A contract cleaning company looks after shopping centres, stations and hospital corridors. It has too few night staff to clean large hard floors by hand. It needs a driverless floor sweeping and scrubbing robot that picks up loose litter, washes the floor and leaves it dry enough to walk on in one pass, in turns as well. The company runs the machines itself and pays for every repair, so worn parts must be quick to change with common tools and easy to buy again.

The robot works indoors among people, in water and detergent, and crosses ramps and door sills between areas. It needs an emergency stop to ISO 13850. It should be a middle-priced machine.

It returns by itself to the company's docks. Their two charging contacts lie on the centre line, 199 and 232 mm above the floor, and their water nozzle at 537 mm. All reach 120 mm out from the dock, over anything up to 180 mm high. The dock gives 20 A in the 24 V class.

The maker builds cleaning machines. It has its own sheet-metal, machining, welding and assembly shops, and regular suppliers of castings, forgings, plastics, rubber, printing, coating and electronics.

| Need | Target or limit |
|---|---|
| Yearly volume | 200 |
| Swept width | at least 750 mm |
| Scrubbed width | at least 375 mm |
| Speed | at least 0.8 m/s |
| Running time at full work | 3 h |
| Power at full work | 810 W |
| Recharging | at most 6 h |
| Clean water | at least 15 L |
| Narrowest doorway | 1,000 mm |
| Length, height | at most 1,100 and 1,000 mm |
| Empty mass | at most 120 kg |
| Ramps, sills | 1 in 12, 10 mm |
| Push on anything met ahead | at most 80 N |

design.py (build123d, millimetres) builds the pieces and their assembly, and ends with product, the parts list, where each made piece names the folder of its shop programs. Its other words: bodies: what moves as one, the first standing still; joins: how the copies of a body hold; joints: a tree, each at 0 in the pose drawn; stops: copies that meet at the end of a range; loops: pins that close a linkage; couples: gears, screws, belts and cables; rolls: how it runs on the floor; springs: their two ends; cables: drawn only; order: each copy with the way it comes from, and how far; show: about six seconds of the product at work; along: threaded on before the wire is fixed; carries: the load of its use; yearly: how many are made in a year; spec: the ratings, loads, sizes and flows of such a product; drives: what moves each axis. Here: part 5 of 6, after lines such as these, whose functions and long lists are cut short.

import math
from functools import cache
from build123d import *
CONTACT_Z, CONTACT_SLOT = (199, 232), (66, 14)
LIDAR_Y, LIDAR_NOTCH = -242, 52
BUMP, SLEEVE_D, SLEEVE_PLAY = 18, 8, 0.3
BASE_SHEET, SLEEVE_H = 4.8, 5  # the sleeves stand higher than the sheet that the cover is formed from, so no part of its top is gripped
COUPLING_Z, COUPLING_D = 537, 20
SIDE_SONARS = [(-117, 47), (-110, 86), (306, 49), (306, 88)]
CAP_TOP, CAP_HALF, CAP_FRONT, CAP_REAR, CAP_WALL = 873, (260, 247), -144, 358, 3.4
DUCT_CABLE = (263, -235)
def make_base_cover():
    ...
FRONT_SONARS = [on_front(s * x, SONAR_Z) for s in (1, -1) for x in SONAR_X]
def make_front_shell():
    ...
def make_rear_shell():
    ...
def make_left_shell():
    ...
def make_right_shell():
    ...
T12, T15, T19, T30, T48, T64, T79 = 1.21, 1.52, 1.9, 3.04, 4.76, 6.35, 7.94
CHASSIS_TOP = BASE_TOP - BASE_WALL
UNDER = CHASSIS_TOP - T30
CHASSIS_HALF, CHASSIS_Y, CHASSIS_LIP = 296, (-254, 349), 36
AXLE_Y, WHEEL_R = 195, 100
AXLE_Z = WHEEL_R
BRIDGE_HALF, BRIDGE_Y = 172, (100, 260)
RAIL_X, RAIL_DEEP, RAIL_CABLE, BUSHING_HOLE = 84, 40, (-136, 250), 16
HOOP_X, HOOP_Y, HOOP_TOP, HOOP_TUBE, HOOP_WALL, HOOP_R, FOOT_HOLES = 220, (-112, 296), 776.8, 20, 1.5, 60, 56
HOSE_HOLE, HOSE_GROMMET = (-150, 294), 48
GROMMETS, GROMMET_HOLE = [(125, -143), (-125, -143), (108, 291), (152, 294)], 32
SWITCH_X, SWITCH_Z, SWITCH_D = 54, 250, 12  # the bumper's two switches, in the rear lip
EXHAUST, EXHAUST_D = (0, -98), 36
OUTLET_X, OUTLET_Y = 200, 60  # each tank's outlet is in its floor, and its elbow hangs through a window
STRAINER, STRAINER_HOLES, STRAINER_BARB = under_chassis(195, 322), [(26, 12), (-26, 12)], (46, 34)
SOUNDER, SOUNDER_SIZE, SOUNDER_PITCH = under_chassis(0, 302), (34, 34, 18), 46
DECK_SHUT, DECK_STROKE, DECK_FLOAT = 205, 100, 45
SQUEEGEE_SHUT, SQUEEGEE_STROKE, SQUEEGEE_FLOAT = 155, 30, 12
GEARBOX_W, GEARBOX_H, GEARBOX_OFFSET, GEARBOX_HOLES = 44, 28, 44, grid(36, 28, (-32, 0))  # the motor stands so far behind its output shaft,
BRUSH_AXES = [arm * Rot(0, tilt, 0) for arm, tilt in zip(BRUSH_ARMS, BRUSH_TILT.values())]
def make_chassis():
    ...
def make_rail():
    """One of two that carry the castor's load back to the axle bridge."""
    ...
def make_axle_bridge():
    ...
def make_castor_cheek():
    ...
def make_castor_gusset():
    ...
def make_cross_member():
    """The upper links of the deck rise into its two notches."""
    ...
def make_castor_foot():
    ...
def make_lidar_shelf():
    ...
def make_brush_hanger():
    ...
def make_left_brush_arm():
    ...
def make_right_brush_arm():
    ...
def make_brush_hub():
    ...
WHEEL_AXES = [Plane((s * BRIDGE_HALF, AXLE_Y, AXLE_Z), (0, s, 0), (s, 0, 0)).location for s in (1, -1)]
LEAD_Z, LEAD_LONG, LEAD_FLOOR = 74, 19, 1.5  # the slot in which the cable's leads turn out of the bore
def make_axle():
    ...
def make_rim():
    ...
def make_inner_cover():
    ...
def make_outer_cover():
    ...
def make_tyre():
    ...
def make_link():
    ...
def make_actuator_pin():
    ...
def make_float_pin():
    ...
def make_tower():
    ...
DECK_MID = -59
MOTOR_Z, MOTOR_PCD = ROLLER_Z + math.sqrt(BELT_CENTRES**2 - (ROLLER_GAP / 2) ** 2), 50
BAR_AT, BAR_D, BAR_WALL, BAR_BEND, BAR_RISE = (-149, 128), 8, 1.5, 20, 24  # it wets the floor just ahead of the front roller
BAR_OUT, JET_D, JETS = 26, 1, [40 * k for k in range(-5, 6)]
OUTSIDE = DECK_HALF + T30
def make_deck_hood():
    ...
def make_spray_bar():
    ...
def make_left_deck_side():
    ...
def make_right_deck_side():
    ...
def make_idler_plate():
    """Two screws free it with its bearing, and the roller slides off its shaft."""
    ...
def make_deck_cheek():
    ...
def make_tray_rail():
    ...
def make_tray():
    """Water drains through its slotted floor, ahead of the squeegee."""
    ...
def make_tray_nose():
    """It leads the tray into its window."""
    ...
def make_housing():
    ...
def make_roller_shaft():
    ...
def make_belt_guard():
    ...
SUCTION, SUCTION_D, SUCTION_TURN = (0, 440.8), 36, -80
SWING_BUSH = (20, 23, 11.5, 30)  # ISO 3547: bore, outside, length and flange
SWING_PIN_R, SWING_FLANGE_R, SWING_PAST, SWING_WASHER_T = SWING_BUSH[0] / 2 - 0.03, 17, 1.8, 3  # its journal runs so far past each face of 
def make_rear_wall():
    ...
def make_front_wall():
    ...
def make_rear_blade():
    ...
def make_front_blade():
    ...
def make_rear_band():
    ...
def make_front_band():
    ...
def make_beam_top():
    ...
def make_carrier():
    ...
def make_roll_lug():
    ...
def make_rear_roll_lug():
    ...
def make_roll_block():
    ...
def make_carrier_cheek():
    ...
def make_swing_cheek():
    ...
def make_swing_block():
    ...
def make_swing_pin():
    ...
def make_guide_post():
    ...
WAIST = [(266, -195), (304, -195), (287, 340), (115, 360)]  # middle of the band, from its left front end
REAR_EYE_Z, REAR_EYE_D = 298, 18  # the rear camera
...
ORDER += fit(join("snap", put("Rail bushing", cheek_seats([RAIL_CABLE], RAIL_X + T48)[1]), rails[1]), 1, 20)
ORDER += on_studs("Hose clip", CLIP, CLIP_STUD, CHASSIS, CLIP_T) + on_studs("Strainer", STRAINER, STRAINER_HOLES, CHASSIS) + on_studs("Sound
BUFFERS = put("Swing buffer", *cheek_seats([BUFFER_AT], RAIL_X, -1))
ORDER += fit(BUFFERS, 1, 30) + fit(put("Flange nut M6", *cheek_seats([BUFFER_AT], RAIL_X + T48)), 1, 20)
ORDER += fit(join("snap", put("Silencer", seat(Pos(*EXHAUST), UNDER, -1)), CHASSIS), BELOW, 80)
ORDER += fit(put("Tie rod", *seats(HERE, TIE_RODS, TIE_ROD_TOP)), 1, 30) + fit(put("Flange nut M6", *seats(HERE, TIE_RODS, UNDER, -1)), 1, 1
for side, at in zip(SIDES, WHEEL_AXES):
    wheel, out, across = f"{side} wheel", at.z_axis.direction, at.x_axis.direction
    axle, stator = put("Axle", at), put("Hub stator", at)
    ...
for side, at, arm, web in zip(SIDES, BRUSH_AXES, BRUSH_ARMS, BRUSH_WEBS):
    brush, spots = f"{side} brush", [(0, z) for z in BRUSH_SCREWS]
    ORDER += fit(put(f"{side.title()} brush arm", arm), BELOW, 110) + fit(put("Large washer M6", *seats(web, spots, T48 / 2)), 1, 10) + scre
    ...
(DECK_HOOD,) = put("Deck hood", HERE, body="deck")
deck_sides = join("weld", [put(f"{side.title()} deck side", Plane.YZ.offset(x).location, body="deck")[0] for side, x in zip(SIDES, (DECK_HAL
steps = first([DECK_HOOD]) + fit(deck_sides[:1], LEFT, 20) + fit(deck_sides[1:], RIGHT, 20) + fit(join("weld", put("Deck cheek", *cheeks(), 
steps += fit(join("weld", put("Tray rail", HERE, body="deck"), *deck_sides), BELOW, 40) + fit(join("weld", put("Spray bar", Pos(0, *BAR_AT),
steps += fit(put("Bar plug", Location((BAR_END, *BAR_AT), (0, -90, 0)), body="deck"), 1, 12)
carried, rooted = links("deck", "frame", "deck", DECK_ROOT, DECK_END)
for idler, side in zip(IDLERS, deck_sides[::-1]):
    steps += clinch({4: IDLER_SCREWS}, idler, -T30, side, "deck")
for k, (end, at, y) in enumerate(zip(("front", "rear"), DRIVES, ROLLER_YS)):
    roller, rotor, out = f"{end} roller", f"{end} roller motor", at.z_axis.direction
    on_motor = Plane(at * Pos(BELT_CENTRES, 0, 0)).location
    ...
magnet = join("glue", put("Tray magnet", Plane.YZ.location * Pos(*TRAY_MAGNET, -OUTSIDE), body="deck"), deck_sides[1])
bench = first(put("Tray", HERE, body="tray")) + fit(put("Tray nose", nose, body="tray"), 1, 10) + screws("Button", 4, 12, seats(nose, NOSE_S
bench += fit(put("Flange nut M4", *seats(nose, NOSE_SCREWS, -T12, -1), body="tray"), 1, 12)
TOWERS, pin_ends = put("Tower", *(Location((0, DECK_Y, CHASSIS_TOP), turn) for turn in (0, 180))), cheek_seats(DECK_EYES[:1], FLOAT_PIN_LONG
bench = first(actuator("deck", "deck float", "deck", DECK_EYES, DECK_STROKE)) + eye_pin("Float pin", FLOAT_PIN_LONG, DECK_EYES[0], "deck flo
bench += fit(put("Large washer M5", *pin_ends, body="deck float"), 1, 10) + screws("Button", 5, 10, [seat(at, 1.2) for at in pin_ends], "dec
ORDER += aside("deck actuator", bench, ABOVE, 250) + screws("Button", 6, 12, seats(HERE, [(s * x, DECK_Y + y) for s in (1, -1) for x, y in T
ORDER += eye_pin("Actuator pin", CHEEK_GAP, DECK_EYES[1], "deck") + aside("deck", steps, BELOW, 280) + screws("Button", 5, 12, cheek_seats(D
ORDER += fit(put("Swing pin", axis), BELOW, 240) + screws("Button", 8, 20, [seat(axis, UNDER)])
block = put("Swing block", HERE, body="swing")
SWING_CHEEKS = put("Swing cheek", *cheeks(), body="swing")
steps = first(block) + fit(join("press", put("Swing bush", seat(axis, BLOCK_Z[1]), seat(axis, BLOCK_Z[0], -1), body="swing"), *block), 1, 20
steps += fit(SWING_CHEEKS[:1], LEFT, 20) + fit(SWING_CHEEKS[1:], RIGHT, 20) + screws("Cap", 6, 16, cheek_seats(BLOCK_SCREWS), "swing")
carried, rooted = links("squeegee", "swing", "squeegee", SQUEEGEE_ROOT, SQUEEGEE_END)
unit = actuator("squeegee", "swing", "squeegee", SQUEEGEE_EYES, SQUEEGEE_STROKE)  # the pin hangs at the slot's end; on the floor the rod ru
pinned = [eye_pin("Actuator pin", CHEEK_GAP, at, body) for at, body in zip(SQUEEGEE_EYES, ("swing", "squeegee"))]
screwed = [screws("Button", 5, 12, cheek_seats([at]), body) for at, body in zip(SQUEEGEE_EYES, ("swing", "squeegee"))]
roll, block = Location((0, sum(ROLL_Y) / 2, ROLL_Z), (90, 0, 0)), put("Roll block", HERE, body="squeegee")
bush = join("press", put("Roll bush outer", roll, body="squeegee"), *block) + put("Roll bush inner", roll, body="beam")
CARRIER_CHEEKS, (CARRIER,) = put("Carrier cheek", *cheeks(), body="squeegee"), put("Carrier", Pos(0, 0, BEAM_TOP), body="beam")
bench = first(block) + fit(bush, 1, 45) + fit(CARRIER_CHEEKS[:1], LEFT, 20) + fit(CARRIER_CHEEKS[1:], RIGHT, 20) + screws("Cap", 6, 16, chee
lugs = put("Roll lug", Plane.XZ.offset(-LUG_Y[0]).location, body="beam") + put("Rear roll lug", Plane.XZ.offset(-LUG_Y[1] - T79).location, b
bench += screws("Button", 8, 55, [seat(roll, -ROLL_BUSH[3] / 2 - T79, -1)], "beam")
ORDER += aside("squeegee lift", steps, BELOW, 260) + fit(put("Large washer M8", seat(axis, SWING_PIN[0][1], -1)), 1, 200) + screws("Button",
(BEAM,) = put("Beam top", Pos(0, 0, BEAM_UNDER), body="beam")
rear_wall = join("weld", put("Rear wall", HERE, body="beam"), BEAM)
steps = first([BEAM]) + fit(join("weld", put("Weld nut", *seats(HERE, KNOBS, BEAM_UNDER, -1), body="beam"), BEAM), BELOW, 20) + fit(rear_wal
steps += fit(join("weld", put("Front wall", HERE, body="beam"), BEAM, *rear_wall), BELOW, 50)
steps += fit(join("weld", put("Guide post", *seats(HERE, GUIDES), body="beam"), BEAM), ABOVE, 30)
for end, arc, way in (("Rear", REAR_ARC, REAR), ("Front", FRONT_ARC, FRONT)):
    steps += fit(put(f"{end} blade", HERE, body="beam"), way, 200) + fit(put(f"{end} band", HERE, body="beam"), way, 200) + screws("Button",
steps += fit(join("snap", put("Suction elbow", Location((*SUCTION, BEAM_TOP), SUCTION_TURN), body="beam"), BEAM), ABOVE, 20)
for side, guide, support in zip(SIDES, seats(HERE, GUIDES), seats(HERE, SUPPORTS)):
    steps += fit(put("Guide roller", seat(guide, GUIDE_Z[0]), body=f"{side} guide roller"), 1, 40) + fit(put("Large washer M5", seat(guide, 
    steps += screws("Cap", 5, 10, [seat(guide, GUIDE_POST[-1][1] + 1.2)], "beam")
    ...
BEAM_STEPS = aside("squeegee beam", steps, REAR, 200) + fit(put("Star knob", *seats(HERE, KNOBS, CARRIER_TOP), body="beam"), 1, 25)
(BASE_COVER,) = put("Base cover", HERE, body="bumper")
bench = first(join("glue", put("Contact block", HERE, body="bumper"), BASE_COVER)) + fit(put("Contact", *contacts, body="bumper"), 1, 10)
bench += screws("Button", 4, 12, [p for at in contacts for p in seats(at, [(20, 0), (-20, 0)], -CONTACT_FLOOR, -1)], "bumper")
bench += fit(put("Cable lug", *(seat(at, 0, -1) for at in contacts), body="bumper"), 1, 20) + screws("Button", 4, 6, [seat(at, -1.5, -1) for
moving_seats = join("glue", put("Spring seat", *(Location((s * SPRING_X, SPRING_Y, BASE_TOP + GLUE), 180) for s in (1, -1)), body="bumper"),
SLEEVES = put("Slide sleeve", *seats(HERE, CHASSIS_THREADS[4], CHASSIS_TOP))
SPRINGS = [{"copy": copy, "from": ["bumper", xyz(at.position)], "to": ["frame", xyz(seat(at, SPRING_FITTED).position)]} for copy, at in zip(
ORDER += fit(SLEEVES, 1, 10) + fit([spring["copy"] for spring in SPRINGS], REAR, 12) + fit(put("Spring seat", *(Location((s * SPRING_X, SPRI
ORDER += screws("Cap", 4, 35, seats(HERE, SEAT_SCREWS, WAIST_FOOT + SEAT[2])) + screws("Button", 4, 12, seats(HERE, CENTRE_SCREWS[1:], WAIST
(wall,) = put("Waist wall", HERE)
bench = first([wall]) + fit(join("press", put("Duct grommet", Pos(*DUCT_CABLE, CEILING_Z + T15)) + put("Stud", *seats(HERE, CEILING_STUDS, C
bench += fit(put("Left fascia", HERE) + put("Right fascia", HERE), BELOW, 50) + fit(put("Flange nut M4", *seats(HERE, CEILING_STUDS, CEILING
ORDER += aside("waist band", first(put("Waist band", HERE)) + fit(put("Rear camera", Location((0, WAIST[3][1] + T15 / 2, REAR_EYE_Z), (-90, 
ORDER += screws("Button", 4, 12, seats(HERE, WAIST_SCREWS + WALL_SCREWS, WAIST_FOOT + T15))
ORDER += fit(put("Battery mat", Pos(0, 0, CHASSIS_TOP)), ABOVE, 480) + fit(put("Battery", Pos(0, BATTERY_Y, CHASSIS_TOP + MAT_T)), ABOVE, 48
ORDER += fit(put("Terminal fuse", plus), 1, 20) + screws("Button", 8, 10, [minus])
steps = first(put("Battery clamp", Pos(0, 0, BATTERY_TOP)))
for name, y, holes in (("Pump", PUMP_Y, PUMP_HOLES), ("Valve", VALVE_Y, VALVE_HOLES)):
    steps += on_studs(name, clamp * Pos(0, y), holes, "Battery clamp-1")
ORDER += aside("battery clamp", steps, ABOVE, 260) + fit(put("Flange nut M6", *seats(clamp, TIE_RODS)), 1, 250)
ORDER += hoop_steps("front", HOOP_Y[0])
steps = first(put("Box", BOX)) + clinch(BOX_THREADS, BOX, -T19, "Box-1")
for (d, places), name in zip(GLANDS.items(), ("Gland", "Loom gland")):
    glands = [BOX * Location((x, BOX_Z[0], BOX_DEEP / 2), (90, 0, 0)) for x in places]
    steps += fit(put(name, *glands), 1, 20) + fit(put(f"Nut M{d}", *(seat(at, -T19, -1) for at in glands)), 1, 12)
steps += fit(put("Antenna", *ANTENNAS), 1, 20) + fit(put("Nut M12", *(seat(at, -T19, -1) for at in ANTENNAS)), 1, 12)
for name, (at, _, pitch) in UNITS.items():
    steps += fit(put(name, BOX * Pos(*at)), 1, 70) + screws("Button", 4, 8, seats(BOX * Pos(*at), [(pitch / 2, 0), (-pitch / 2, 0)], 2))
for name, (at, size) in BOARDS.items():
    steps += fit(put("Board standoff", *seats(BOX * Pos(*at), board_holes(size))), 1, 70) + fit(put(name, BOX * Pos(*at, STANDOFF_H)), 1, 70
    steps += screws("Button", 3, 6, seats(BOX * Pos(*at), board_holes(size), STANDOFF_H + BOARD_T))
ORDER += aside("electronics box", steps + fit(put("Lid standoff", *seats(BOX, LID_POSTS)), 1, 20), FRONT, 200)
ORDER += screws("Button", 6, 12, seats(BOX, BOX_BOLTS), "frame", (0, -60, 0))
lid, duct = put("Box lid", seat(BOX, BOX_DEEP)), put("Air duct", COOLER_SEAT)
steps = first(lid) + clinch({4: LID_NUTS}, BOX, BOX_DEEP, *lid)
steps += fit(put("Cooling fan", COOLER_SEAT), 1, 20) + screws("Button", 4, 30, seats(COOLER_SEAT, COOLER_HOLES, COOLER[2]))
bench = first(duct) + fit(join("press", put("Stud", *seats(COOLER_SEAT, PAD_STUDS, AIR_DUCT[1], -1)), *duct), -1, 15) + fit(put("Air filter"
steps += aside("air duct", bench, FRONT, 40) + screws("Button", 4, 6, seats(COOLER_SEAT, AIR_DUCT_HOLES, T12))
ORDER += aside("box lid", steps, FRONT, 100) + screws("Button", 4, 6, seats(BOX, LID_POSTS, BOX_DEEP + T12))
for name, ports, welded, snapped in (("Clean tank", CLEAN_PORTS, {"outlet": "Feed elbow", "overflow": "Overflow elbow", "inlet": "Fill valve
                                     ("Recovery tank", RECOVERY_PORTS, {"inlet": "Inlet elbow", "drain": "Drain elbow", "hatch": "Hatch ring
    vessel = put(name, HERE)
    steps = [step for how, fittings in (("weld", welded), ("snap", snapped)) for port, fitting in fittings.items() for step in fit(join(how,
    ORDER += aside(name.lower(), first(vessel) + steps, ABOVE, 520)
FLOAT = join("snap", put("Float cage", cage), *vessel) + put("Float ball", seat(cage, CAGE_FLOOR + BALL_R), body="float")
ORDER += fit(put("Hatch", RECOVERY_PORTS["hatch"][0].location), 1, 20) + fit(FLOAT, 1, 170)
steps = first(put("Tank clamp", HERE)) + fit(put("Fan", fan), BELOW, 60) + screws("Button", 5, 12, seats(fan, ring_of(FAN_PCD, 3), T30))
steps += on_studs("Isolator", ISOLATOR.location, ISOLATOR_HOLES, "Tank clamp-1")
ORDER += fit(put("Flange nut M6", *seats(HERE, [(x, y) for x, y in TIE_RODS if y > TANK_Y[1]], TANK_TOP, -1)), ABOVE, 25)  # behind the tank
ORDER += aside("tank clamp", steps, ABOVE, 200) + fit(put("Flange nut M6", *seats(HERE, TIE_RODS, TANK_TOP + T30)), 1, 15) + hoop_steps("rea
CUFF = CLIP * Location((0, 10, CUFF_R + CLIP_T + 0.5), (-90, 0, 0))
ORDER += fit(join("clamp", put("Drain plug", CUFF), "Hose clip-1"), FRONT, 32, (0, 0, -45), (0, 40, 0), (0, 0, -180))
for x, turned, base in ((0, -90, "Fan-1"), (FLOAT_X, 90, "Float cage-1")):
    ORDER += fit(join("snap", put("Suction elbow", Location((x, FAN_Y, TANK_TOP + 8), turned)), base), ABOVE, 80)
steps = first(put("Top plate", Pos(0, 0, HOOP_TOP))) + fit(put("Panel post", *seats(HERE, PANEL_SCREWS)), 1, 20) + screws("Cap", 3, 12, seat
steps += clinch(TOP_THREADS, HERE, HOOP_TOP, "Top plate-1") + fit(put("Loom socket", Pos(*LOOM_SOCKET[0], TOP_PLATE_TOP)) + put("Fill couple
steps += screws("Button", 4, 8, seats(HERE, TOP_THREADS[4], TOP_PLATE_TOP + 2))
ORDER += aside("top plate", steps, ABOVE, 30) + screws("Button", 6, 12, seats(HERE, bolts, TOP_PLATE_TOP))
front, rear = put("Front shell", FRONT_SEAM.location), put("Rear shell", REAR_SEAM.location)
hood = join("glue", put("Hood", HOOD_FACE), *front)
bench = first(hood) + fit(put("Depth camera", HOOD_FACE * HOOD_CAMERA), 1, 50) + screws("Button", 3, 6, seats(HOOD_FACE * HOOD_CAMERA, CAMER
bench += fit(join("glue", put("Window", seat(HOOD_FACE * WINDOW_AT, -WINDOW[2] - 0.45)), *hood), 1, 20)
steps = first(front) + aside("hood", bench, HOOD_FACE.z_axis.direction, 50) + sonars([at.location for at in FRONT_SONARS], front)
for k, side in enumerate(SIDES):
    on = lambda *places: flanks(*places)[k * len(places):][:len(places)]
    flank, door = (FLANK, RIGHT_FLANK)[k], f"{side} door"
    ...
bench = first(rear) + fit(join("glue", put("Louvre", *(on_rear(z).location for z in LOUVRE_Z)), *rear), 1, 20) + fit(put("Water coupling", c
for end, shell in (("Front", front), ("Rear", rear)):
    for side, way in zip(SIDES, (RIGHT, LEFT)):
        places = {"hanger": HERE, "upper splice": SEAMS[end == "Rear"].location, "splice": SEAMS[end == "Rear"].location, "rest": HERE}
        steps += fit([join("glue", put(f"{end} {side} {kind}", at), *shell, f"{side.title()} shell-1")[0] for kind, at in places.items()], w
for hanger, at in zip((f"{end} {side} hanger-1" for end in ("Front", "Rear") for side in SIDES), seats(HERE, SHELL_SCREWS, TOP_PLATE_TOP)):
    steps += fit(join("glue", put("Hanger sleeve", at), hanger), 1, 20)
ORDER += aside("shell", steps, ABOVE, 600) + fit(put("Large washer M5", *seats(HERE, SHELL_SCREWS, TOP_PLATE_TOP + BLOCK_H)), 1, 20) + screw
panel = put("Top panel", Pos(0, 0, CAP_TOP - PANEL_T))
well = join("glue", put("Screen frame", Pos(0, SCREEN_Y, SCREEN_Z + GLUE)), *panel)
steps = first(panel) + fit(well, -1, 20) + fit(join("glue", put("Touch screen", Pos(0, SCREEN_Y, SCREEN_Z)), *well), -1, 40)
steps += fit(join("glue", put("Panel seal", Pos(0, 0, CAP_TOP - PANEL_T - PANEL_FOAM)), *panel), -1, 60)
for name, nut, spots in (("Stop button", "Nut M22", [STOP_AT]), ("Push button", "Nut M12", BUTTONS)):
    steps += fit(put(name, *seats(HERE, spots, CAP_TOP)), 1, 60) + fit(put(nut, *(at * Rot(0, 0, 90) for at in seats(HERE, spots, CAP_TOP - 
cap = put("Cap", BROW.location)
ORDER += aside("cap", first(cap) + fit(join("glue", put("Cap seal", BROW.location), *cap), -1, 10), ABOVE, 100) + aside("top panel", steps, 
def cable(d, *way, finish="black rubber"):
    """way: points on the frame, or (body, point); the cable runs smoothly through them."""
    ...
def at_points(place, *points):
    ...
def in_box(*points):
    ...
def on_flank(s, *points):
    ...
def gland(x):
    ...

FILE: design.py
def behind_box(x):
    """From a gland round under the box and up its back."""
    return [*gland(x), (x, -129, 301), (x, -105, 330)]


def between_tanks(x):
    """From a gland round under the box and up between the tanks."""
    return [*gland(x), (x, -136, 294), (0.95 * x, -92, 292), (0.88 * x, -68, 340), (0.86 * x, -68, 450)]


def through_rail(y, z):
    """From the right under loom through the rail's bushing, so far off its middle."""
    return [UNDER_FORKS[1], *((x, RAIL_CABLE[0] + y, RAIL_CABLE[1] + z) for x in (-RAIL_X - 14, 4 - RAIL_X))]


def underside(s):
    """The branches of a loom under the chassis."""
    fork, rail, k = [UNDER_FORKS[s < 0]], [(s * 106, -112, 246), (s * 95, -60, 252), (s * 95, 60, 250)], s < 0
    split = at_points(WHEEL_AXES[k], (0, 0, 56), (-3, 0, 68))  # phases and Hall leads part from the encoder's
    duct = [DUCT_FORK, (150, -180, 324), (215, -208, 338), (250, -228, 346), (*DUCT_CABLE, 330), (*DUCT_CABLE, 318), (*DUCT_CABLE, 290), (*DUCT_CABLE, 258), (272, -230, 228)]
    return [cable(8, *fork, *rail, (s * 102, 140, 205), (s * 118, 188, 125), (s * 142, AXLE_Y, AXLE_Z + 1), (s * 162, AXLE_Y, AXLE_Z), *split[:1]),
            cable(6, *split, *at_points(WHEEL_AXES[k], (-14, 0, LEAD_Z + 1), (-35, 0, LEAD_Z + 1))),
            cable(2, *split, *at_points(WHEEL_AXES[k], (-13, 0, LEAD_Z + 3), (-19, 0, 84), (-25.5, 0, 88.6))),
            cable(4, rail[-1], (s * 110, 150, 196), (s * 135, 190, 150), (s * 158, AXLE_Y, AXLE_Z + 40), (s * BRIDGE_HALF, AXLE_Y, AXLE_Z + 40)),
            cable(3, rail[-1], (s * 116, 150, 200), (s * 146, 250, 165), (s * 172, 271, 136), (s * (BRIDGE_HALF + 8), AXLE_Y + LEVER_SWITCH + 1, AXLE_Z + 11)),
            cable(6, *([*fork, (-160, -160, 232), *at_points(BRUSH_AXES[k], (-84, -72, 86))] if k else duct), *at_points(BRUSH_AXES[k], (-GEARBOX_OFFSET - 5, s * 46, 76), (-GEARBOX_OFFSET, s * 21, 74))),
            cable(6, *fork, (s * 118, -172, 218), (s * 148, -196, 206), ("deck", (s * 171, -152, 210)), *(("deck", (s * 170, DECK_MID - back, MOTOR_Z)) for back in (55, 31.5)))]


def shell_side(s):
    """The branches of the signal loom that serve one side of the shell."""
    top = [TOP_FORK, (s * 170, -38, 802), (s * 236, -40, 792)]
    front = on_flank(s, (-50, 440, -28), (-88, 380, -20), (-108, 120, -21), *((u, v, -19.5) for u, v in SIDE_SONARS[1::-1]))
    rear = on_flank(s, (60, 455, -30), (140, 400, -30), (270, 350, -32), (303, 250, -38), (306, 150, -28), *((u, v, -19.5) for u, v in SIDE_SONARS[:1:-1]))
    lens = flanks(POCKET_CAMERA)[s < 0]
    inner, outer = (at_points(at.location, (0, 0, -19.5))[0] for at in FRONT_SONARS[2 * (s < 0):][:2])
    return [cable(3, *top, *front[:-1]), cable(3, *front[-2:]), cable(3, front[-1], (s * 270, -205, 375), outer), cable(3, outer, inner),
            cable(3, *top, *rear[:-1]), cable(3, *rear[-2:]),
            cable(3, *top, *on_flank(s, (-62, 455, -26), (-80, 440, -17), (-82, 436, -9.3))),
            cable(4, TOP_FORK, (s * 130, 150, 795), (s * 164, 216, 778), *at_points(lens, (*USB_AT, -22), (*USB_AT, 0)))]


# Supply rails
# - 25.6 V from the battery (105 Ah), through a 125 A fuse on its terminal and the isolator to the fuse block: 100 A to the contactor, 7.5 A to the converter, 2 A to the safety relay.
# - 25.6 V switched, behind the contactor: wheel driver (2 x 15 A, 30 A peak), power board (40 A in all, 70 A peak, a fuse for each output).
# - 12 V 10 A from the converter: computer, screen, lidar, and the control board with sonars, cooling fan (0.2 A) and sounder. 3.3 V 0.5 A is made on the control board; 5 V comes from the computer's USB and the wheel driver.
# - Minus runs from the battery to the power board's stud, and from there to wheel driver, converter and safety relay.
# - Charge (20 A, 5 hours): from the dock contacts by the middle loom to the charge diode and the fuse block, and back from the battery's minus terminal. The diode keeps the bare contacts dead.
# - The battery counts its own charge, and reports that by CAN (middle loom, control board); the robot turns for the dock at 5%.
# - At work: fan 358 W, rollers 265, wheels 70, computer and sensors 50, side brushes 24, brakes 15, pump, valve and lights 28: 810 W, or 3.15 hours on 95% of the battery.
# Motors and their drivers
# - Hub motors with Hall sensors and ring encoders, and both brakes (1.25 A to open): wheel driver, by the two under looms, through the hollow axles.
#   The driver ramps at 0.8 m/s2 and gives no more than 18 N m a wheel forward, so the castor stays down; the whole peak is for braking, and for sills on the map at 0.2 m/s at most.
# - Roller motors (8 A; the board measures each one's current, holds it to 23 A for 2 s and then reports a jam), side brushes (2 A; measured likewise, and held to 4.4 A for 2 s), squeegee actuator (2 A): power board, by the under looms.
#   The right side brush's keyed outlet has its poles the other way round, so that both brushes sweep inward.
# - Fan (14 A), pump, valve, deck actuator (2 A): power board, by the middle loom. Both boards are lacquered.
# Sensors and controls
# - Lidar (Ethernet and field outputs): right under loom. Level senders, bumper switches and sounder: middle loom. Four cameras (USB), screen, twelve sonars (RS485), light strips and three buttons: top loom. Two antennas: coaxial leads to the computer.
# - The stop button's two contacts open the safety relay. Its contacts cut both brake coils, the driver's safe torque off and the contactor, whose mirror contact must close before a reset. The valve shuts, and the computer stays on.
# - The lidar's outer field slows the robot to 0.2 m/s, from which it stops in 15 mm, and the computer does so for what only the front camera and sonars see; the inner field and the bumper switches, in series, inhibit forward drive, so that it can still back away.
# - The rear camera finds the dock, and watches the floor and the room behind the squeegee: its field output inhibits reverse drive at a person, a drop or a fault of its own.
#   In reverse the driver gives 0.1 m/s and 6 N m a wheel (120 N) at most, and the sounder beeps.
# - To push the robot, a lever behind each wheel frees its brake. The levers' switches (under looms) lie in series with the stop button, so the relay cannot be reset until both are back.
#   The control board reads the levers and the bumper by contacts of their own, apart from the 24 V loops.
# Each loom is drawn as one cable, and its plugs and ties are left out
MID_FORK, TOP_FORK, UNDER_FORKS = (-60, -70, 560), (25, -45, 795), [(x, y, 252) for x, y in GROMMETS[:2]]
BOX_FORK, CHARGE_FORK, LEVER_FORK, DUCT_FORK, REAR_FORK = (118, 432, 44), (-72, 392, 30), (122, 388, 40), (125, -152, 315), (92, 316, 232)
ON_CLAMP, COUPLER_Z = BATTERY_TOP + T30, TOP_PLATE_TOP + FILL_COUPLER[1][2] / 2
PUMP_BARB, VALVE_BARB = (PUMP_Y + 56, ON_CLAMP + 27), (VALVE_Y, ON_CLAMP + 14)
SOCKET_Y, SOCKET_Z = [LOOM_SOCKET[0][1] + s * LOOM_SOCKET[1][1] / 2 for s in (-1, 1)], TOP_PLATE_TOP + 12
CABLES = [
    cable(7, (58, 74, BATTERY_TOP + 34), (58, 64, 626), (55, 20, 648), (56, -8, 700), (88, -12, 738), (150, 15, 742), (186, 72, 726), (197, 109, 711), finish="red rubber"),
    cable(7, (206, 112, 706), (200, 70, 724), (160, -5, 752), (70, -18, 742), (44, -55, 680), (70, -100, 600), (125, -107, 520), (168, -106, 420), *behind_box(170)[::-1], *in_box((169, 378, 27), (165, 392, 18)), finish="red rubber"),
    cable(7, (-58, 68, BATTERY_TOP + 16), (-56, 45, 594), (-56, 0, 588), (-74, -50, 575), (-86, -100, 520), (-135, -107, 460), (-168, -106, 400), *behind_box(-170)[::-1], *in_box((-168, 392, 34), (-145, 430, 48), (-80, 465, 46), (-55, 487, 19))),
    cable(7, *in_box((160, 418, 15), (160, 442, 15)), finish="red rubber"),
    cable(6, *in_box((135, 485, 24), (114, 510, 24), (108, 566.5, 20)), finish="red rubber"),
    cable(6, *in_box((135, 452, 30), (60, 432, 32), (-20, 440, 32), (-55, 467, 19)), finish="red rubber"),
    cable(6, *in_box((-55, 487, 19), (-34, 520, 26), (-25, 566.5, 20))),
    cable(4, *in_box((-55, 487, 19), (-10, 527, 30), (3, 538, 24), (49, 540, 11), (134, 540, 14))),  # the converter's minus
    cable(3, *in_box((-55, 487, 19), (-36, 474, 15), (-28, 440, 12), (-10, 416.5, 14))),  # the safety relay's minus
    cable(4, *in_box((180, 418, 15), (204, 445, 15), (202, 495, 15), (190, 516, 15))),
    cable(4, *in_box((134, 552, 18), (100, 550, 38), (-20, 552, 38), (-65, 585, 25))),
    cable(4, *in_box((134, 528, 12), (110, 524, 24), (87, 520, 18))),
    cable(4, *in_box((-80, 560, 30), (-50, 540, 36), (2, 527, 18))),
    cable(4, *in_box((20, 527, 18), (26, 546, 22), (30, 566.5, 16))),
    cable(3, *in_box((-13, 502, 18), (-38, 504, 38), (-62, 506, 18))),
    cable(3, *in_box((75, 416.5, 14), (95, 432, 14), (135, 446, 14))),
    cable(3, *in_box((85, 410, 30), (100, 411, 26), (115, 410, 22))),
    cable(3, *in_box((39, 416.5, 16), (39, 436, 22), (39, 452, 18))),
    cable(5, *in_box(CHARGE_FORK, (-62, 425, 48), (0, 535, 50), (128, 584, 40), (156, 600, 14)), finish="red rubber"),
    cable(5, *in_box((180, 600, 14), (212, 582, 15), (224, 500, 15), (214, 420, 15), (185, 405, 18)), finish="red rubber"),
    *(cable(2, *in_box((x, 452, 18), (x - 8, 434, 24), (-36, 424, 24), CHARGE_FORK)) for x in (3, 15, 27)),
    *(cable(2, *in_box((x, 452, 18), (x + 6, 440, 34), BOX_FORK)) for x in (51, 63)),
    cable(2, *in_box((75, 452, 18), (92, 428, 30), LEVER_FORK)),
    cable(3, *in_box((85, 400, 40), (104, 396, 44), LEVER_FORK)),
    cable(3, *in_box((38, 527, 18), (14, 508, 42), (-48, 440, 54), CHARGE_FORK)),  # the battery's CAN
    cable(2, *in_box((-13, 470, 18), (-34, 440, 26), CHARGE_FORK)),  # sounder
    cable(3, *in_box((60, 566.5, 26), (62, 530, 50), (80, 470, 54), BOX_FORK)),  # the rear camera's field
    cable(3, *in_box((-13, 485, 18), (-24, 470, 46), (-48, 452, 54)), *at_points(COOLER_SEAT, (26, 24, -7), (18, 18, 0))),  # cooling fan
    *(cable(3, *at_points(at, (0, 0, -12), (0, 0, -24)), *in_box((x, 640, 24))) for at, x in zip(ANTENNAS, (-195, -65))),
    cable(4, *in_box((93, 480, 18), (104, 458, 38), BOX_FORK)),
    cable(6, *in_box((-65, 620, 30), (-42, 605, 42), (40, 520, 46), BOX_FORK)),
    cable(3, *in_box((60, 416.5, 36), (85, 428, 42), BOX_FORK)),
    cable(3, *in_box((-90, 424, 22), (-60, 428, 44), (40, 436, 50), BOX_FORK)),
    cable(5, *in_box((-130, 560, 30), (-128, 500, 42), (-126, 425, 40), (-125, 390, 28))),
    cable(3, *in_box((-15, 405, 20), (-60, 402, 48), (-110, 398, 44), (-125, 390, 28))),
    cable(5, *in_box((-8, 416.5, 40), (-30, 450, 50), (-32, 530, 46), (-10, 566.5, 26))),  # brake coils and safe torque off
    cable(3, *in_box(CHARGE_FORK, (-46, 430, 50), (-40, 530, 50), (0, 566.5, 26))),  # bumper switches
    cable(15, *in_box((80, 566.5, 22), (88, 510, 48), (105, 430, 48), LEVER_FORK), *gland(125), DUCT_FORK),
    cable(14, DUCT_FORK, (125, -144, 285), UNDER_FORKS[0]),
    cable(16, *in_box((-117, 424, 22), (-125, 390, 28)), *gland(-125), (-125, -144, 285), UNDER_FORKS[1]),
    cable(9, *in_box((-35, 585, 16), (-65, 552, 11), (-99, 542, 11), (-146, 529, 36), (-169, 492, 41), (-134, 406, 35), (-125, 390, 28))),  # right hub motor and brake, and the lidar's fields
    cable(8, *in_box((-100, 424, 26), (-91, 388, 17), (-69, 372, 9), (-25, 378, 8), (76, 385, 22), (100, 387, 30), LEVER_FORK)),  # front roller and left side brush
    *underside(1),
    *underside(-1),
    cable(5, *through_rail(-2, 2), (-50, -136, 257), (-22, -134, 250), (-6, -137, 228), (0, -156, 219), (0, -178, 230), (0, -198, 251), (0, LIDAR_Y + 25, 256)),
    cable(5, *through_rail(2.6, -1.8), (-69, -116, 250), (-72, -70, 254), (-74, 20, 250), (-55, 65, 225), (-5, 100, 190), ("squeegee actuator", (0, 160, 184)), ("squeegee actuator", (0, 180, 181))),
    cable(8, *in_box((-66, 424, 22), CHARGE_FORK)),
    cable(17, *in_box(CHARGE_FORK), *between_tanks(-72), MID_FORK),
    cable(4, MID_FORK, (-57, -24, 570), (-53, 35, 580), (-51, 70, BATTERY_TOP + 14)),  # the charging contacts' minus
    cable(7, MID_FORK, (-34, -22, 600), (-4, 18, 618), (0, FAN_Y - 44, 620)),
    cable(4, MID_FORK, (-56, -10, 602), (-58, 50, 612), (-58, 110, 610), (-44, 152, 600), (-22, PUMP_Y - 25, ON_CLAMP + 24)),
    cable(4, MID_FORK, (-52, -10, 606), (-56, 50, 618), (-56, 120, 622), (-40, 200, 640), (-12, VALVE_Y - 16, 648), (0, VALVE_Y, ON_CLAMP + 56)),
    cable(5, MID_FORK, (-46, -78, 480), *(("deck actuator", p) for p in ((-44, -66, 380), (-36, -60, 352), (-19, -56, 345)))),
    cable(3, MID_FORK, (-76, -66, 690), (-86, -50, 742), (-120, -41, 742), (-LEVEL_X, LEVEL_Y, TANK_TOP + 8)),
    cable(3, MID_FORK, (-20, -25, 575), (50, -35, 660), (85, -48, 742), (120, -41, 742), (LEVEL_X, LEVEL_Y, TANK_TOP + 8)),
    cable(4, MID_FORK, (-72, -30, 590), (-78, 20, 598), (-78, 90, 600), (-72, 122, 595), (BATTERY_PORT[0], BATTERY_Y + BATTERY_PORT[1], BATTERY_TOP + 10)),
    cable(8, MID_FORK, (-10, -20, 578), (28, 40, 581), (36, 100, 581), (58, 150, 583), (68, 215, 583), (86, 268, 580), (94, 284, 545), (98, 298, 500), (103.5, 297, 440), (103.5, 297, 330), (103.5, 297, 256), REAR_FORK),
    cable(3, REAR_FORK, (44, 316, 238), (14, 312, 241), (8, 308, UNDER - SOUNDER_SIZE[2])),
    *(cable(4, REAR_FORK, (56, 330, 226), ("bumper", (16, 344, (z + 226) / 2)), ("bumper", (8, CONTACT_Y - 12, z))) for z in CONTACT_Z),
    *(cable(3, REAR_FORK, (x + 14, 298, 238), (x + 1, 306, SWITCH_Z - 2), (x, CHASSIS_Y[1] - 26, SWITCH_Z)) for x in (SWITCH_X, -SWITCH_X)),
    cable(16, *in_box(BOX_FORK, (102, 392, 44), (76, 380, 34)), *between_tanks(72), (64, -68, 600), (72, -44, 715), (70, -26, 768), (64, -46, SOCKET_Z + 2), (60, SOCKET_Y[1], SOCKET_Z)),
    cable(16, (25, SOCKET_Y[1], SOCKET_Z), TOP_FORK),
    cable(5, TOP_FORK, (-60, 60, 800), (-160, 128, 800), (*STOP_AT, CAP_TOP - 46)),
    *(cable(3, TOP_FORK, (-60, 130, 805), (x + 15, y - 4, 818), (x, y, CAP_TOP - 24)) for x, y in BUTTONS),
    cable(6, TOP_FORK, (38, -5, 808), (50, 25, SCREEN_Z - SCREEN_DEEP)),
    cable(4, (40, SOCKET_Y[0], SOCKET_Z), (42, -140, 794), *at_points(HOOD_FACE * HOOD_CAMERA, (*USB_AT, -22), (*USB_AT, 0))),
    cable(4, TOP_FORK, (40, 250, 795), (20, 335, 790), (16, 338, 600), (10, 322, 350), (0, 322, 305), (0, WAIST[3][1] - 23, REAR_EYE_Z)),
    *shell_side(1),
    *shell_side(-1),
    # Water: coupling to the quick coupler (plugged through the top once the shell is on) and to the float valve; tank to strainer, strainer to pump, pump to valve, valve to spray bar; overflow to the floor. Each hose is clamped on its barb
    cable(11, (0, 345, COUPLING_Z), (16, 320, COUPLING_Z), (60, 328, COUPLING_Z + 6), (112, 338, 590), (138, 342, 680), (140, 344, 745), (140, 337, 778), (140, 315, COUPLER_Z), (140, 294, COUPLER_Z), finish="clear"),
    cable(11, (140, 254, COUPLER_Z), (138, 228, COUPLER_Z - 4), (133, 207, 760), (133, 205, TANK_TOP + 12), finish="clear"),
    cable(11, (OUTLET_X, OUTLET_Y + 30, CHASSIS_TOP - FEED_REACH), (210, 180, 255), (252, 236, 247), (278, 280, 239), (268, 312, 235), *at_points(STRAINER, (-STRAINER_BARB[0], 0, STRAINER_BARB[1])), finish="clear"),
    cable(11, *at_points(STRAINER, (STRAINER_BARB[0], 0, STRAINER_BARB[1])), (130, 316, 235), (117, 300, 245), (114.5, 291, 266), (114.5, 291, 280), (114.5, 291, 330), (120, 284, 500), (114, 278, 580), (86, 272, PUMP_BARB[1]), (66, 248, PUMP_BARB[1]), (38, *PUMP_BARB), finish="clear"),
    cable(11, (-38, *PUMP_BARB), (-55, 243, 598), (-76, 266, 593), (-52, 289, 587), (-19, *VALVE_BARB), finish="clear"),
    cable(11, (19, *VALVE_BARB), (66, 290, 586), (102, 289, 560), (105, 286, 470), (104, 285.5, 330), (104, 285.5, 258), (116, 255, 232), (128, 140, 232), (112, 90, 218),
          *(("deck", p) for p in ((84, 50, 194), (76, 0, 188), (78, -80, 187), (112, -128, 180), (175, -146, 190), (212, BAR_AT[0], 202), (OUTSIDE + BAR_OUT - 8, BAR_AT[0], 192), (OUTSIDE + BAR_OUT, BAR_AT[0], BAR_AT[1] + BAR_BEND + BAR_RISE))), finish="clear"),
    cable(20, (*GROMMETS[3], OVERFLOW_Z - 34), (*GROMMETS[3], 235), finish="clear"),
    # Air: squeegee to recovery tank, by a wire-wound stretch hose, 320 long under the chassis and 480 drawn out, that lies in a slack bow; float cage to fan; fan to silencer.
    cable(38, ("beam", (-41.4, 433.5, 147)), ("beam", (-78, 422, 147)), (-162, 348, 150), (-172, 298, 192), (-152, 293, 250), (*HOSE_HOLE, 290), (*HOSE_HOLE, 643)),
    cable(38, (-42, FAN_Y, TANK_TOP + 40), (FLOAT_X + 42, FAN_Y, TANK_TOP + 40)),
    cable(38, (FAN_HORN[0], FAN_Y + FAN_HORN[1] + 15, TANK_TOP + FAN_HORN[2]), (-43, -28, 685), (-28, -68, 655), (-6, -94, 590), (*EXHAUST, 480), (*EXHAUST, 400), (*EXHAUST, CHASSIS_TOP + 12)),
    # The drain hose falls from the recovery tank's floor. It stretches from 200 to 600: its cuff is pulled out of the clip behind the right wheel, laid to a floor drain or a pail, and opened.
    cable(30, (-OUTLET_X, OUTLET_Y + 38.5, CHASSIS_TOP - DRAIN_REACH), (-202, 170, 249), (-216, 250, 250), *at_points(CUFF, (0, 0, -44), (0, 0, -22))),
]

def mouth(name, number, hose, reach):
    """A point just inside an elbow's barb."""
    return xyz((AT[name][number - 1] * Pos(0, -hose / 2 - 22, reach)).position)


FLOWS = [{"of": "water", "bar": 0.1, "in": xyz(seat(AT["Fill valve"][0], 22).position), "out": mouth("Feed elbow", 1, 8, FEED_REACH), "bore": 6},
         {"of": "water", "bar": 0.04, "in": mouth("Inlet elbow", 1, 32, 32), "out": mouth("Drain elbow", 1, 25, DRAIN_REACH), "bore": 20},
         {"of": "air", "bar": 0.15, "in": mouth("Inlet elbow", 1, 32, 32), "out": mouth("Suction elbow", 3, 32, 32), "open": {"float": 0}, "shut": {"float": BALL_RISE}, "bore": 25}]

if __name__ == "__main__":
    assembly = Compound(children=[
        *[at * make_chassis() for at in AT["Chassis"]],  # Chassis
        *[at * make_axle_bridge() for at in AT["Axle bridge"]],  # Axle bridge
        *[at * make_castor_cheek() for at in AT["Castor cheek"]],  # Castor cheek
        *[at * make_castor_gusset() for at in AT["Castor gusset"]],  # Castor gusset
        *[at * make_cross_member() for at in AT["Cross member"]],  # Cross member
        *[at * make_rail() for at in AT["Rail"]],  # Rail
        *[at * make_clinch_nut(4) for at in AT["Clinch nut M4"]],  # Clinch nut M4
        *[at * make_clinch_nut(6) for at in AT["Clinch nut M6"]],  # Clinch nut M6
        *[at * make_lidar_shelf() for at in AT["Lidar shelf"]],  # Lidar shelf
        *[at * make_castor_foot() for at in AT["Castor foot"]],  # Castor foot
        *[at * make_brush_hanger() for at in AT["Brush hanger"]],  # Brush hanger
        *[at * make_left_brush_arm() for at in AT["Left brush arm"]],  # Left brush arm
        *[at * make_right_brush_arm() for at in AT["Right brush arm"]],  # Right brush arm
        *[at * make_lidar() for at in AT["Lidar"]],  # Lidar
        *[at * make_button_screw(3, 8) for at in AT["Button screw M3x8"]],  # Button screw M3x8
        *[at * make_castor_plate() for at in AT["Castor plate"]],  # Castor plate
        *[at * make_castor_fork() for at in AT["Castor fork"]],  # Castor fork
        *[at * make_castor_wheel() for at in AT["Castor wheel"]],  # Castor wheel
        *[at * make_button_screw(8, 10) for at in AT["Button screw M8x10"]],  # Button screw M8x10
        *[at * make_bumper_switch() for at in AT["Bumper switch"]],  # Bumper switch
        *[at * make_grommet(GROMMET_HOLE) for at in AT["Grommet"]],  # Grommet
        *[at * make_grommet(HOSE_GROMMET) for at in AT["Hose grommet"]],  # Hose grommet
        *[at * make_rail_bushing() for at in AT["Rail bushing"]],  # Rail bushing
        *[at * make_buffer() for at in AT["Swing buffer"]],  # Swing buffer
        *[at * make_flange_nut(6) for at in AT["Flange nut M6"]],  # Flange nut M6
        *[at * make_silencer() for at in AT["Silencer"]],  # Silencer
        *[at * make_hose_clip() for at in AT["Hose clip"]],  # Hose clip
        *[at * make_strainer() for at in AT["Strainer"]],  # Strainer
        *[at * make_unit(SOUNDER_SIZE, SOUNDER_PITCH) for at in AT["Sounder"]],  # Sounder
        *[at * make_flange_nut(4) for at in AT["Flange nut M4"]],  # Flange nut M4
        *[at * make_drain_plug() for at in AT["Drain plug"]],  # Drain plug
        *[at * make_tie_rod() for at in AT["Tie rod"]],  # Tie rod
        *[at * make_brake() for at in AT["Brake"]],  # Brake
        *[at * make_brake_disc() for at in AT["Brake disc"]],  # Brake disc
        *[at * make_lever_switch() for at in AT["Lever switch"]],  # Lever switch
        *[at * make_cap_screw(6, 16) for at in AT["Cap screw M6x16"]],  # Cap screw M6x16
        *[at * make_axle() for at in AT["Axle"]],  # Axle
        *[at * make_stator() for at in AT["Hub stator"]],  # Hub stator
        *[at * make_rim() for at in AT["Rim"]],  # Rim
        *[at * make_inner_cover() for at in AT["Inner cover"]],  # Inner cover
        *[at * make_outer_cover() for at in AT["Outer cover"]],  # Outer cover
        *[at * make_rotor() for at in AT["Hub rotor"]],  # Hub rotor
        *[at * make_ring(20, 28.6, 0, 14) for at in AT["Wheel bearing inner"]],  # Wheel bearing inner
        *[at * make_ring(29.2, 47, 0, 14) for at in AT["Wheel bearing outer"]],  # Wheel bearing outer
        *[at * make_ring(25, 38, 40, 47) for at in AT["Shaft seal"]],  # Shaft seal
        *[at * make_dowel(6, 24) for at in AT["Brake pin"]],  # Brake pin
        *[at * make_key() for at in AT["Key"]],  # Key
        *[at * make_read_head() for at in AT["Read head"]],  # Read head
        *[at * make_circlip() for at in AT["Circlip"]],  # Circlip
        *[at * make_tyre() for at in AT["Tyre"]],  # Tyre
        *[at * make_button_screw(4, 12) for at in AT["Button screw M4x12"]],  # Button screw M4x12
        *[at * make_ring(58.1, 66, 91, 96) for at in AT["Pole ring"]],  # Pole ring
        *[at * make_button_screw(4, 12) for at in AT["Cover screw"]],  # Cover screw
        *[at * make_gear_motor() for at in AT["Brush motor"]],  # Brush motor
        *[at * make_gear_shaft() for at in AT["Brush motor shaft"]],  # Brush motor shaft
        *[at * make_brush_hub() for at in AT["Brush hub"]],  # Brush hub
        *[at * make_set_screw(4, 6) for at in AT["Set screw"]],  # Set screw
        *[at * make_side_brush("left") for at in AT["Left brush"]],  # Left brush
        *[at * make_cap_screw(4, 20) for at in AT["Cap screw M4x20"]],  # Cap screw M4x20
        *[at * make_side_brush("right") for at in AT["Right brush"]],  # Right brush
        *[at * make_deck_hood() for at in AT["Deck hood"]],  # Deck hood
        *[at * make_left_deck_side() for at in AT["Left deck side"]],  # Left deck side
        *[at * make_right_deck_side() for at in AT["Right deck side"]],  # Right deck side
        *[at * make_deck_cheek() for at in AT["Deck cheek"]],  # Deck cheek
        *[at * make_tray_rail() for at in AT["Tray rail"]],  # Tray rail
        *[at * make_spray_bar() for at in AT["Spray bar"]],  # Spray bar
        *[at * make_set_screw(6, 8) for at in AT["Bar plug"]],  # Bar plug
        *[at * make_roller_shaft() for at in AT["Roller shaft"]],  # Roller shaft
        *[at * make_housing() for at in AT["Bearing housing"]],  # Bearing housing
        *[at * make_roller_bearing(True) for at in AT["Roller bearing inner"]],  # Roller bearing inner
        *[at * make_roller_bearing(False) for at in AT["Roller bearing outer"]],  # Roller bearing outer
        *[at * make_roller() for at in AT["Roller brush"]],  # Roller brush
        *[at * make_idler_plate() for at in AT["Idler plate"]],  # Idler plate
        *[at * make_button_screw(4, 8) for at in AT["Button screw M4x8"]],  # Button screw M4x8
        *[at * make_roller_motor() for at in AT["Roller motor"]],  # Roller motor
        *[at * make_motor_shaft() for at in AT["Roller motor shaft"]],  # Roller motor shaft
        *[at * make_button_screw(5, 12) for at in AT["Button screw M5x12"]],  # Button screw M5x12
        *[at * make_pulley(0) for at in AT["Roller pulley"]],  # Roller pulley
        *[at * make_set_screw(4, 8) for at in AT["Pulley screw"]],  # Pulley screw
        *[at * make_pulley(1) for at in AT["Motor pulley"]],  # Motor pulley
        *[at * make_belt() for at in AT["Belt"]],  # Belt
        *[at * make_belt_guard() for at in AT["Belt guard"]],  # Belt guard
        *[at * make_cap_screw(3, 35) for at in AT["Cap screw M3x35"]],  # Cap screw M3x35
        *[at * make_tray() for at in AT["Tray"]],  # Tray
        *[at * make_tray_nose() for at in AT["Tray nose"]],  # Tray nose
        *[at * make_ring(0, 15, 0, 3) for at in AT["Tray magnet"]],  # Tray magnet
        *[at * make_tower() for at in AT["Tower"]],  # Tower
        *[at * make_button_screw(6, 12) for at in AT["Button screw M6x12"]],  # Button screw M6x12
        *[at * make_link() for at in AT["Link"]],  # Link
        *[at * make_bush(8, 10, 9.5, 15) for at in AT["Link bush"]],  # Link bush
        *[at * make_shoulder_screw() for at in AT["Shoulder screw"]],  # Shoulder screw
        *[at * make_actuator(DECK_SHUT) for at in AT["Deck actuator"]],  # Deck actuator
        *[at * make_actuator_rod(DECK_SHUT) for at in AT["Deck actuator rod"]],  # Deck actuator rod
        *[at * make_actuator_pin() for at in AT["Actuator pin"]],  # Actuator pin
        *[at * make_float_pin() for at in AT["Float pin"]],  # Float pin
        *[at * make_ring(10.2, 14, 0, 30) for at in AT["Spacer"]],  # Spacer
        *[at * make_swing_pin() for at in AT["Swing pin"]],  # Swing pin
        *[at * make_button_screw(8, 20) for at in AT["Button screw M8x20"]],  # Button screw M8x20
        *[at * make_swing_block() for at in AT["Swing block"]],  # Swing block
        *[at * make_swing_cheek() for at in AT["Swing cheek"]],  # Swing cheek
        *[at * make_bush(*SWING_BUSH) for at in AT["Swing bush"]],  # Swing bush
        *[at * make_actuator(SQUEEGEE_SHUT) for at in AT["Squeegee actuator"]],  # Squeegee actuator
        *[at * make_actuator_rod(SQUEEGEE_SHUT, SQUEEGEE_FLOAT) for at in AT["Squeegee actuator rod"]],  # Squeegee actuator rod
        *[at * make_carrier() for at in AT["Carrier"]],  # Carrier
        *[at * make_carrier_cheek() for at in AT["Carrier cheek"]],  # Carrier cheek
        *[at * make_roll_lug() for at in AT["Roll lug"]],  # Roll lug
        *[at * make_rear_roll_lug() for at in AT["Rear roll lug"]],  # Rear roll lug
        *[at * make_roll_block() for at in AT["Roll block"]],  # Roll block
        *[at * make_roll_bush(False) for at in AT["Roll bush outer"]],  # Roll bush outer
        *[at * make_roll_bush(True) for at in AT["Roll bush inner"]],  # Roll bush inner
        *[at * make_button_screw(8, 55) for at in AT["Button screw M8x55"]],  # Button screw M8x55
        *[at * make_ring(6.6, 22, 0, 2) for at in AT["Large washer M6"]],  # Large washer M6
        *[at * make_ring(9, 28, 0, SWING_WASHER_T) for at in AT["Large washer M8"]],  # Large washer M8
        *[at * make_beam_top() for at in AT["Beam top"]],  # Beam top
        *[at * make_rear_wall() for at in AT["Rear wall"]],  # Rear wall
        *[at * make_nut(8, 14, 6.5) for at in AT["Weld nut"]],  # Weld nut
        *[at * make_front_wall() for at in AT["Front wall"]],  # Front wall
        *[at * make_guide_post() for at in AT["Guide post"]],  # Guide post
        *[at * make_rear_blade() for at in AT["Rear blade"]],  # Rear blade
        *[at * make_rear_band() for at in AT["Rear band"]],  # Rear band
        *[at * make_button_screw(5, 10) for at in AT["Button screw M5x10"]],  # Button screw M5x10
        *[at * make_front_blade() for at in AT["Front blade"]],  # Front blade
        *[at * make_front_band() for at in AT["Front band"]],  # Front band
        *[at * make_elbow(SUCTION_D, 32, 32, snaps=True) for at in AT["Suction elbow"]],  # Suction elbow
        *[at * make_guide_roller() for at in AT["Guide roller"]],  # Guide roller
        *[at * make_ring(5.3, 15, 0, 1.2) for at in AT["Large washer M5"]],  # Large washer M5
        *[at * make_cap_screw(5, 10) for at in AT["Cap screw M5x10"]],  # Cap screw M5x10
        *[at * make_support_fork() for at in AT["Support fork"]],  # Support fork
        *[at * make_support_wheel() for at in AT["Support wheel"]],  # Support wheel
        *[at * make_nut(8, 13, 6.8) for at in AT["Nut M8"]],  # Nut M8
        *[at * make_star_knob() for at in AT["Star knob"]],  # Star knob
        *[at * make_base_cover() for at in AT["Base cover"]],  # Base cover
        *[at * make_contact_block() for at in AT["Contact block"]],  # Contact block
        *[at * make_contact() for at in AT["Contact"]],  # Contact
        *[at * make_lug() for at in AT["Cable lug"]],  # Cable lug
        *[at * make_spring_seat() for at in AT["Spring seat"]],  # Spring seat
        *[at * make_bumper_spring() for at in AT["Bumper spring"]],  # Bumper spring
        *[at * make_ring(4.3, SLEEVE_D, 0, SLEEVE_H) for at in AT["Slide sleeve"]],  # Slide sleeve
        *[at * make_cap_screw(4, 35) for at in AT["Cap screw M4x35"]],  # Cap screw M4x35
        *[at * make_waist_wall() for at in AT["Waist wall"]],  # Waist wall
        *[at * make_left_fascia() for at in AT["Left fascia"]],  # Left fascia
        *[at * make_right_fascia() for at in AT["Right fascia"]],  # Right fascia
        *[at * make_rubber_grommet_grommet() for at in AT["Duct grommet"]],  # Duct grommet
        *[at * make_waist_band() for at in AT["Waist band"]],  # Waist band
        *[at * make_panel_fitting(REAR_EYE_D, 0) for at in AT["Rear camera"]],  # Rear camera
        *[at * make_nut(18, 24, 5) for at in AT["Nut M18"]],  # Nut M18
        *[at * make_battery_mat() for at in AT["Battery mat"]],  # Battery mat
        *[at * make_battery() for at in AT["Battery"]],  # Battery
        *[at * make_terminal_fuse() for at in AT["Terminal fuse"]],  # Terminal fuse
        *[at * make_battery_clamp() for at in AT["Battery clamp"]],  # Battery clamp
        *[at * make_stud() for at in AT["Stud"]],  # Stud
        *[at * make_pump() for at in AT["Pump"]],  # Pump
        *[at * make_valve() for at in AT["Valve"]],  # Valve
        *[at * make_hoop() for at in AT["Hoop"]],  # Hoop
        *[at * make_ring(6, 10, -HOOP_TUBE, 0) for at in AT["Weld bush"]],  # Weld bush
        *[at * make_hoop_foot() for at in AT["Hoop foot"]],  # Hoop foot
        *[at * make_box() for at in AT["Box"]],  # Box
        *[at * make_clinch_nut(3) for at in AT["Clinch nut M3"]],  # Clinch nut M3
        *[at * make_gland(20, 24, 13.6, 22) for at in AT["Gland"]],  # Gland
        *[at * make_gland(32, 36, 19, 26) for at in AT["Loom gland"]],  # Loom gland
        *[at * make_nut(32, 38, 5) for at in AT["Nut M32"]],  # Nut M32
        *[at * make_nut(20, 24, 5) for at in AT["Nut M20"]],  # Nut M20
        *[at * make_unit(*UNITS["Computer"][1:]) for at in AT["Computer"]],  # Computer
        *[at * make_unit(*UNITS["Wheel driver"][1:]) for at in AT["Wheel driver"]],  # Wheel driver
        *[at * make_unit(*UNITS["Converter"][1:]) for at in AT["Converter"]],  # Converter
        *[at * make_unit(*UNITS["Contactor"][1:]) for at in AT["Contactor"]],  # Contactor
        *[at * make_unit(*UNITS["Fuse holder"][1:]) for at in AT["Fuse holder"]],  # Fuse holder
        *[at * make_unit(*UNITS["Safety relay"][1:]) for at in AT["Safety relay"]],  # Safety relay
        *[at * make_unit(*UNITS["Charge diode"][1:]) for at in AT["Charge diode"]],  # Charge diode
        *[at * make_standoff(3, 5.5, STANDOFF_H) for at in AT["Board standoff"]],  # Board standoff
        *[at * make_power_board() for at in AT["Power board"]],  # Power board
        *[at * make_button_screw(3, 6) for at in AT["Button screw M3x6"]],  # Button screw M3x6
        *[at * make_control_board() for at in AT["Control board"]],  # Control board
        *[at * make_standoff(4, 7, BOX_DEEP) for at in AT["Lid standoff"]],  # Lid standoff

        *[at * make_box_lid() for at in AT["Box lid"]],  # Box lid
        *[at * make_antenna() for at in AT["Antenna"]],  # Antenna
        *[at * make_cooler() for at in AT["Cooling fan"]],  # Cooling fan
        *[at * make_button_screw(4, 30) for at in AT["Button screw M4x30"]],  # Button screw M4x30
        *[at * make_air_duct() for at in AT["Air duct"]],  # Air duct
        *[at * make_air_pad() for at in AT["Air filter"]],  # Air filter
        *[at * make_button_screw(4, 6) for at in AT["Button screw M4x6"]],  # Button screw M4x6
        *[at * make_clean_tank() for at in AT["Clean tank"]],  # Clean tank
        *[at * make_tank_cap(50) for at in AT["Filler cap"]],  # Filler cap
        *[at * make_elbow(14, 8, FEED_REACH, TANK_WALL) for at in AT["Feed elbow"]],  # Feed elbow
        *[at * make_elbow(20, 16, 32) for at in AT["Overflow elbow"]],  # Overflow elbow
        *[at * make_fill_valve() for at in AT["Fill valve"]],  # Fill valve
        *[at * make_level_sender() for at in AT["Level sender"]],  # Level sender
        *[at * make_recovery_tank() for at in AT["Recovery tank"]],  # Recovery tank
        *[at * make_inlet_elbow() for at in AT["Inlet elbow"]],  # Inlet elbow
        *[at * make_hatch_ring() for at in AT["Hatch ring"]],  # Hatch ring
        *[at * make_elbow(29, 25, DRAIN_REACH, TANK_WALL) for at in AT["Drain elbow"]],  # Drain elbow
        *[at * make_float_cage() for at in AT["Float cage"]],  # Float cage
        *[at * make_float_ball() for at in AT["Float ball"]],  # Float ball
        *[at * make_hatch() for at in AT["Hatch"]],  # Hatch
        *[at * make_tank_clamp() for at in AT["Tank clamp"]],  # Tank clamp
        *[at * make_fan() for at in AT["Fan"]],  # Fan
        *[at * make_isolator() for at in AT["Isolator"]],  # Isolator
        *[at * make_top_plate() for at in AT["Top plate"]],  # Top plate
        *[at * make_panel_post() for at in AT["Panel post"]],  # Panel post
        *[at * make_clinch_nut(5) for at in AT["Clinch nut M5"]],  # Clinch nut M5
        *[at * make_unit(*LOOM_SOCKET[1:]) for at in AT["Loom socket"]],  # Loom socket
        *[at * make_unit(*FILL_COUPLER[1:]) for at in AT["Fill coupler"]],  # Fill coupler
        *[at * make_front_shell() for at in AT["Front shell"]],  # Front shell
        *[at * make_rear_shell() for at in AT["Rear shell"]],  # Rear shell
        *[at * make_hood() for at in AT["Hood"]],  # Hood
        *[at * make_camera() for at in AT["Depth camera"]],  # Depth camera
        *[at * make_window() for at in AT["Window"]],  # Window
        *[at * make_sonar() for at in AT["Sonar"]],  # Sonar
        *[at * make_sonar_bezel() for at in AT["Sonar bezel"]],  # Sonar bezel
        *[at * make_left_shell() for at in AT["Left shell"]],  # Left shell
        *[at * make_left_pocket() for at in AT["Left pocket"]],  # Left pocket
        *[at * make_light_lens() for at in AT["Light lens"]],  # Light lens
        *[at * make_light_strip() for at in AT["Light strip"]],  # Light strip
        *[at * make_door() for at in AT["Door"]],  # Door
        *[at * make_fixed_leaf() for at in AT["Hinge"]],  # Hinge
        *[at * make_door_leaf() for at in AT["Hinge leaf"]],  # Hinge leaf
        *[at * make_magnet_pad() for at in AT["Magnet pad"]],  # Magnet pad
        *[at * make_ring(0, 8, 0, HINGE_GAP) for at in AT["Door bumper"]],  # Door bumper
        *[at * make_right_shell() for at in AT["Right shell"]],  # Right shell
        *[at * make_right_pocket() for at in AT["Right pocket"]],  # Right pocket
        *[at * make_louvre() for at in AT["Louvre"]],  # Louvre
        *[at * make_panel_fitting(COUPLING_D, 8) for at in AT["Water coupling"]],  # Water coupling
        *[at * make_front_left_hanger() for at in AT["Front left hanger"]],  # Front left hanger
        *[at * make_front_left_splice() for at in AT["Front left splice"]],  # Front left splice
        *[at * make_front_left_upper_splice() for at in AT["Front left upper splice"]],  # Front left upper splice
        *[at * make_front_left_rest() for at in AT["Front left rest"]],  # Front left rest
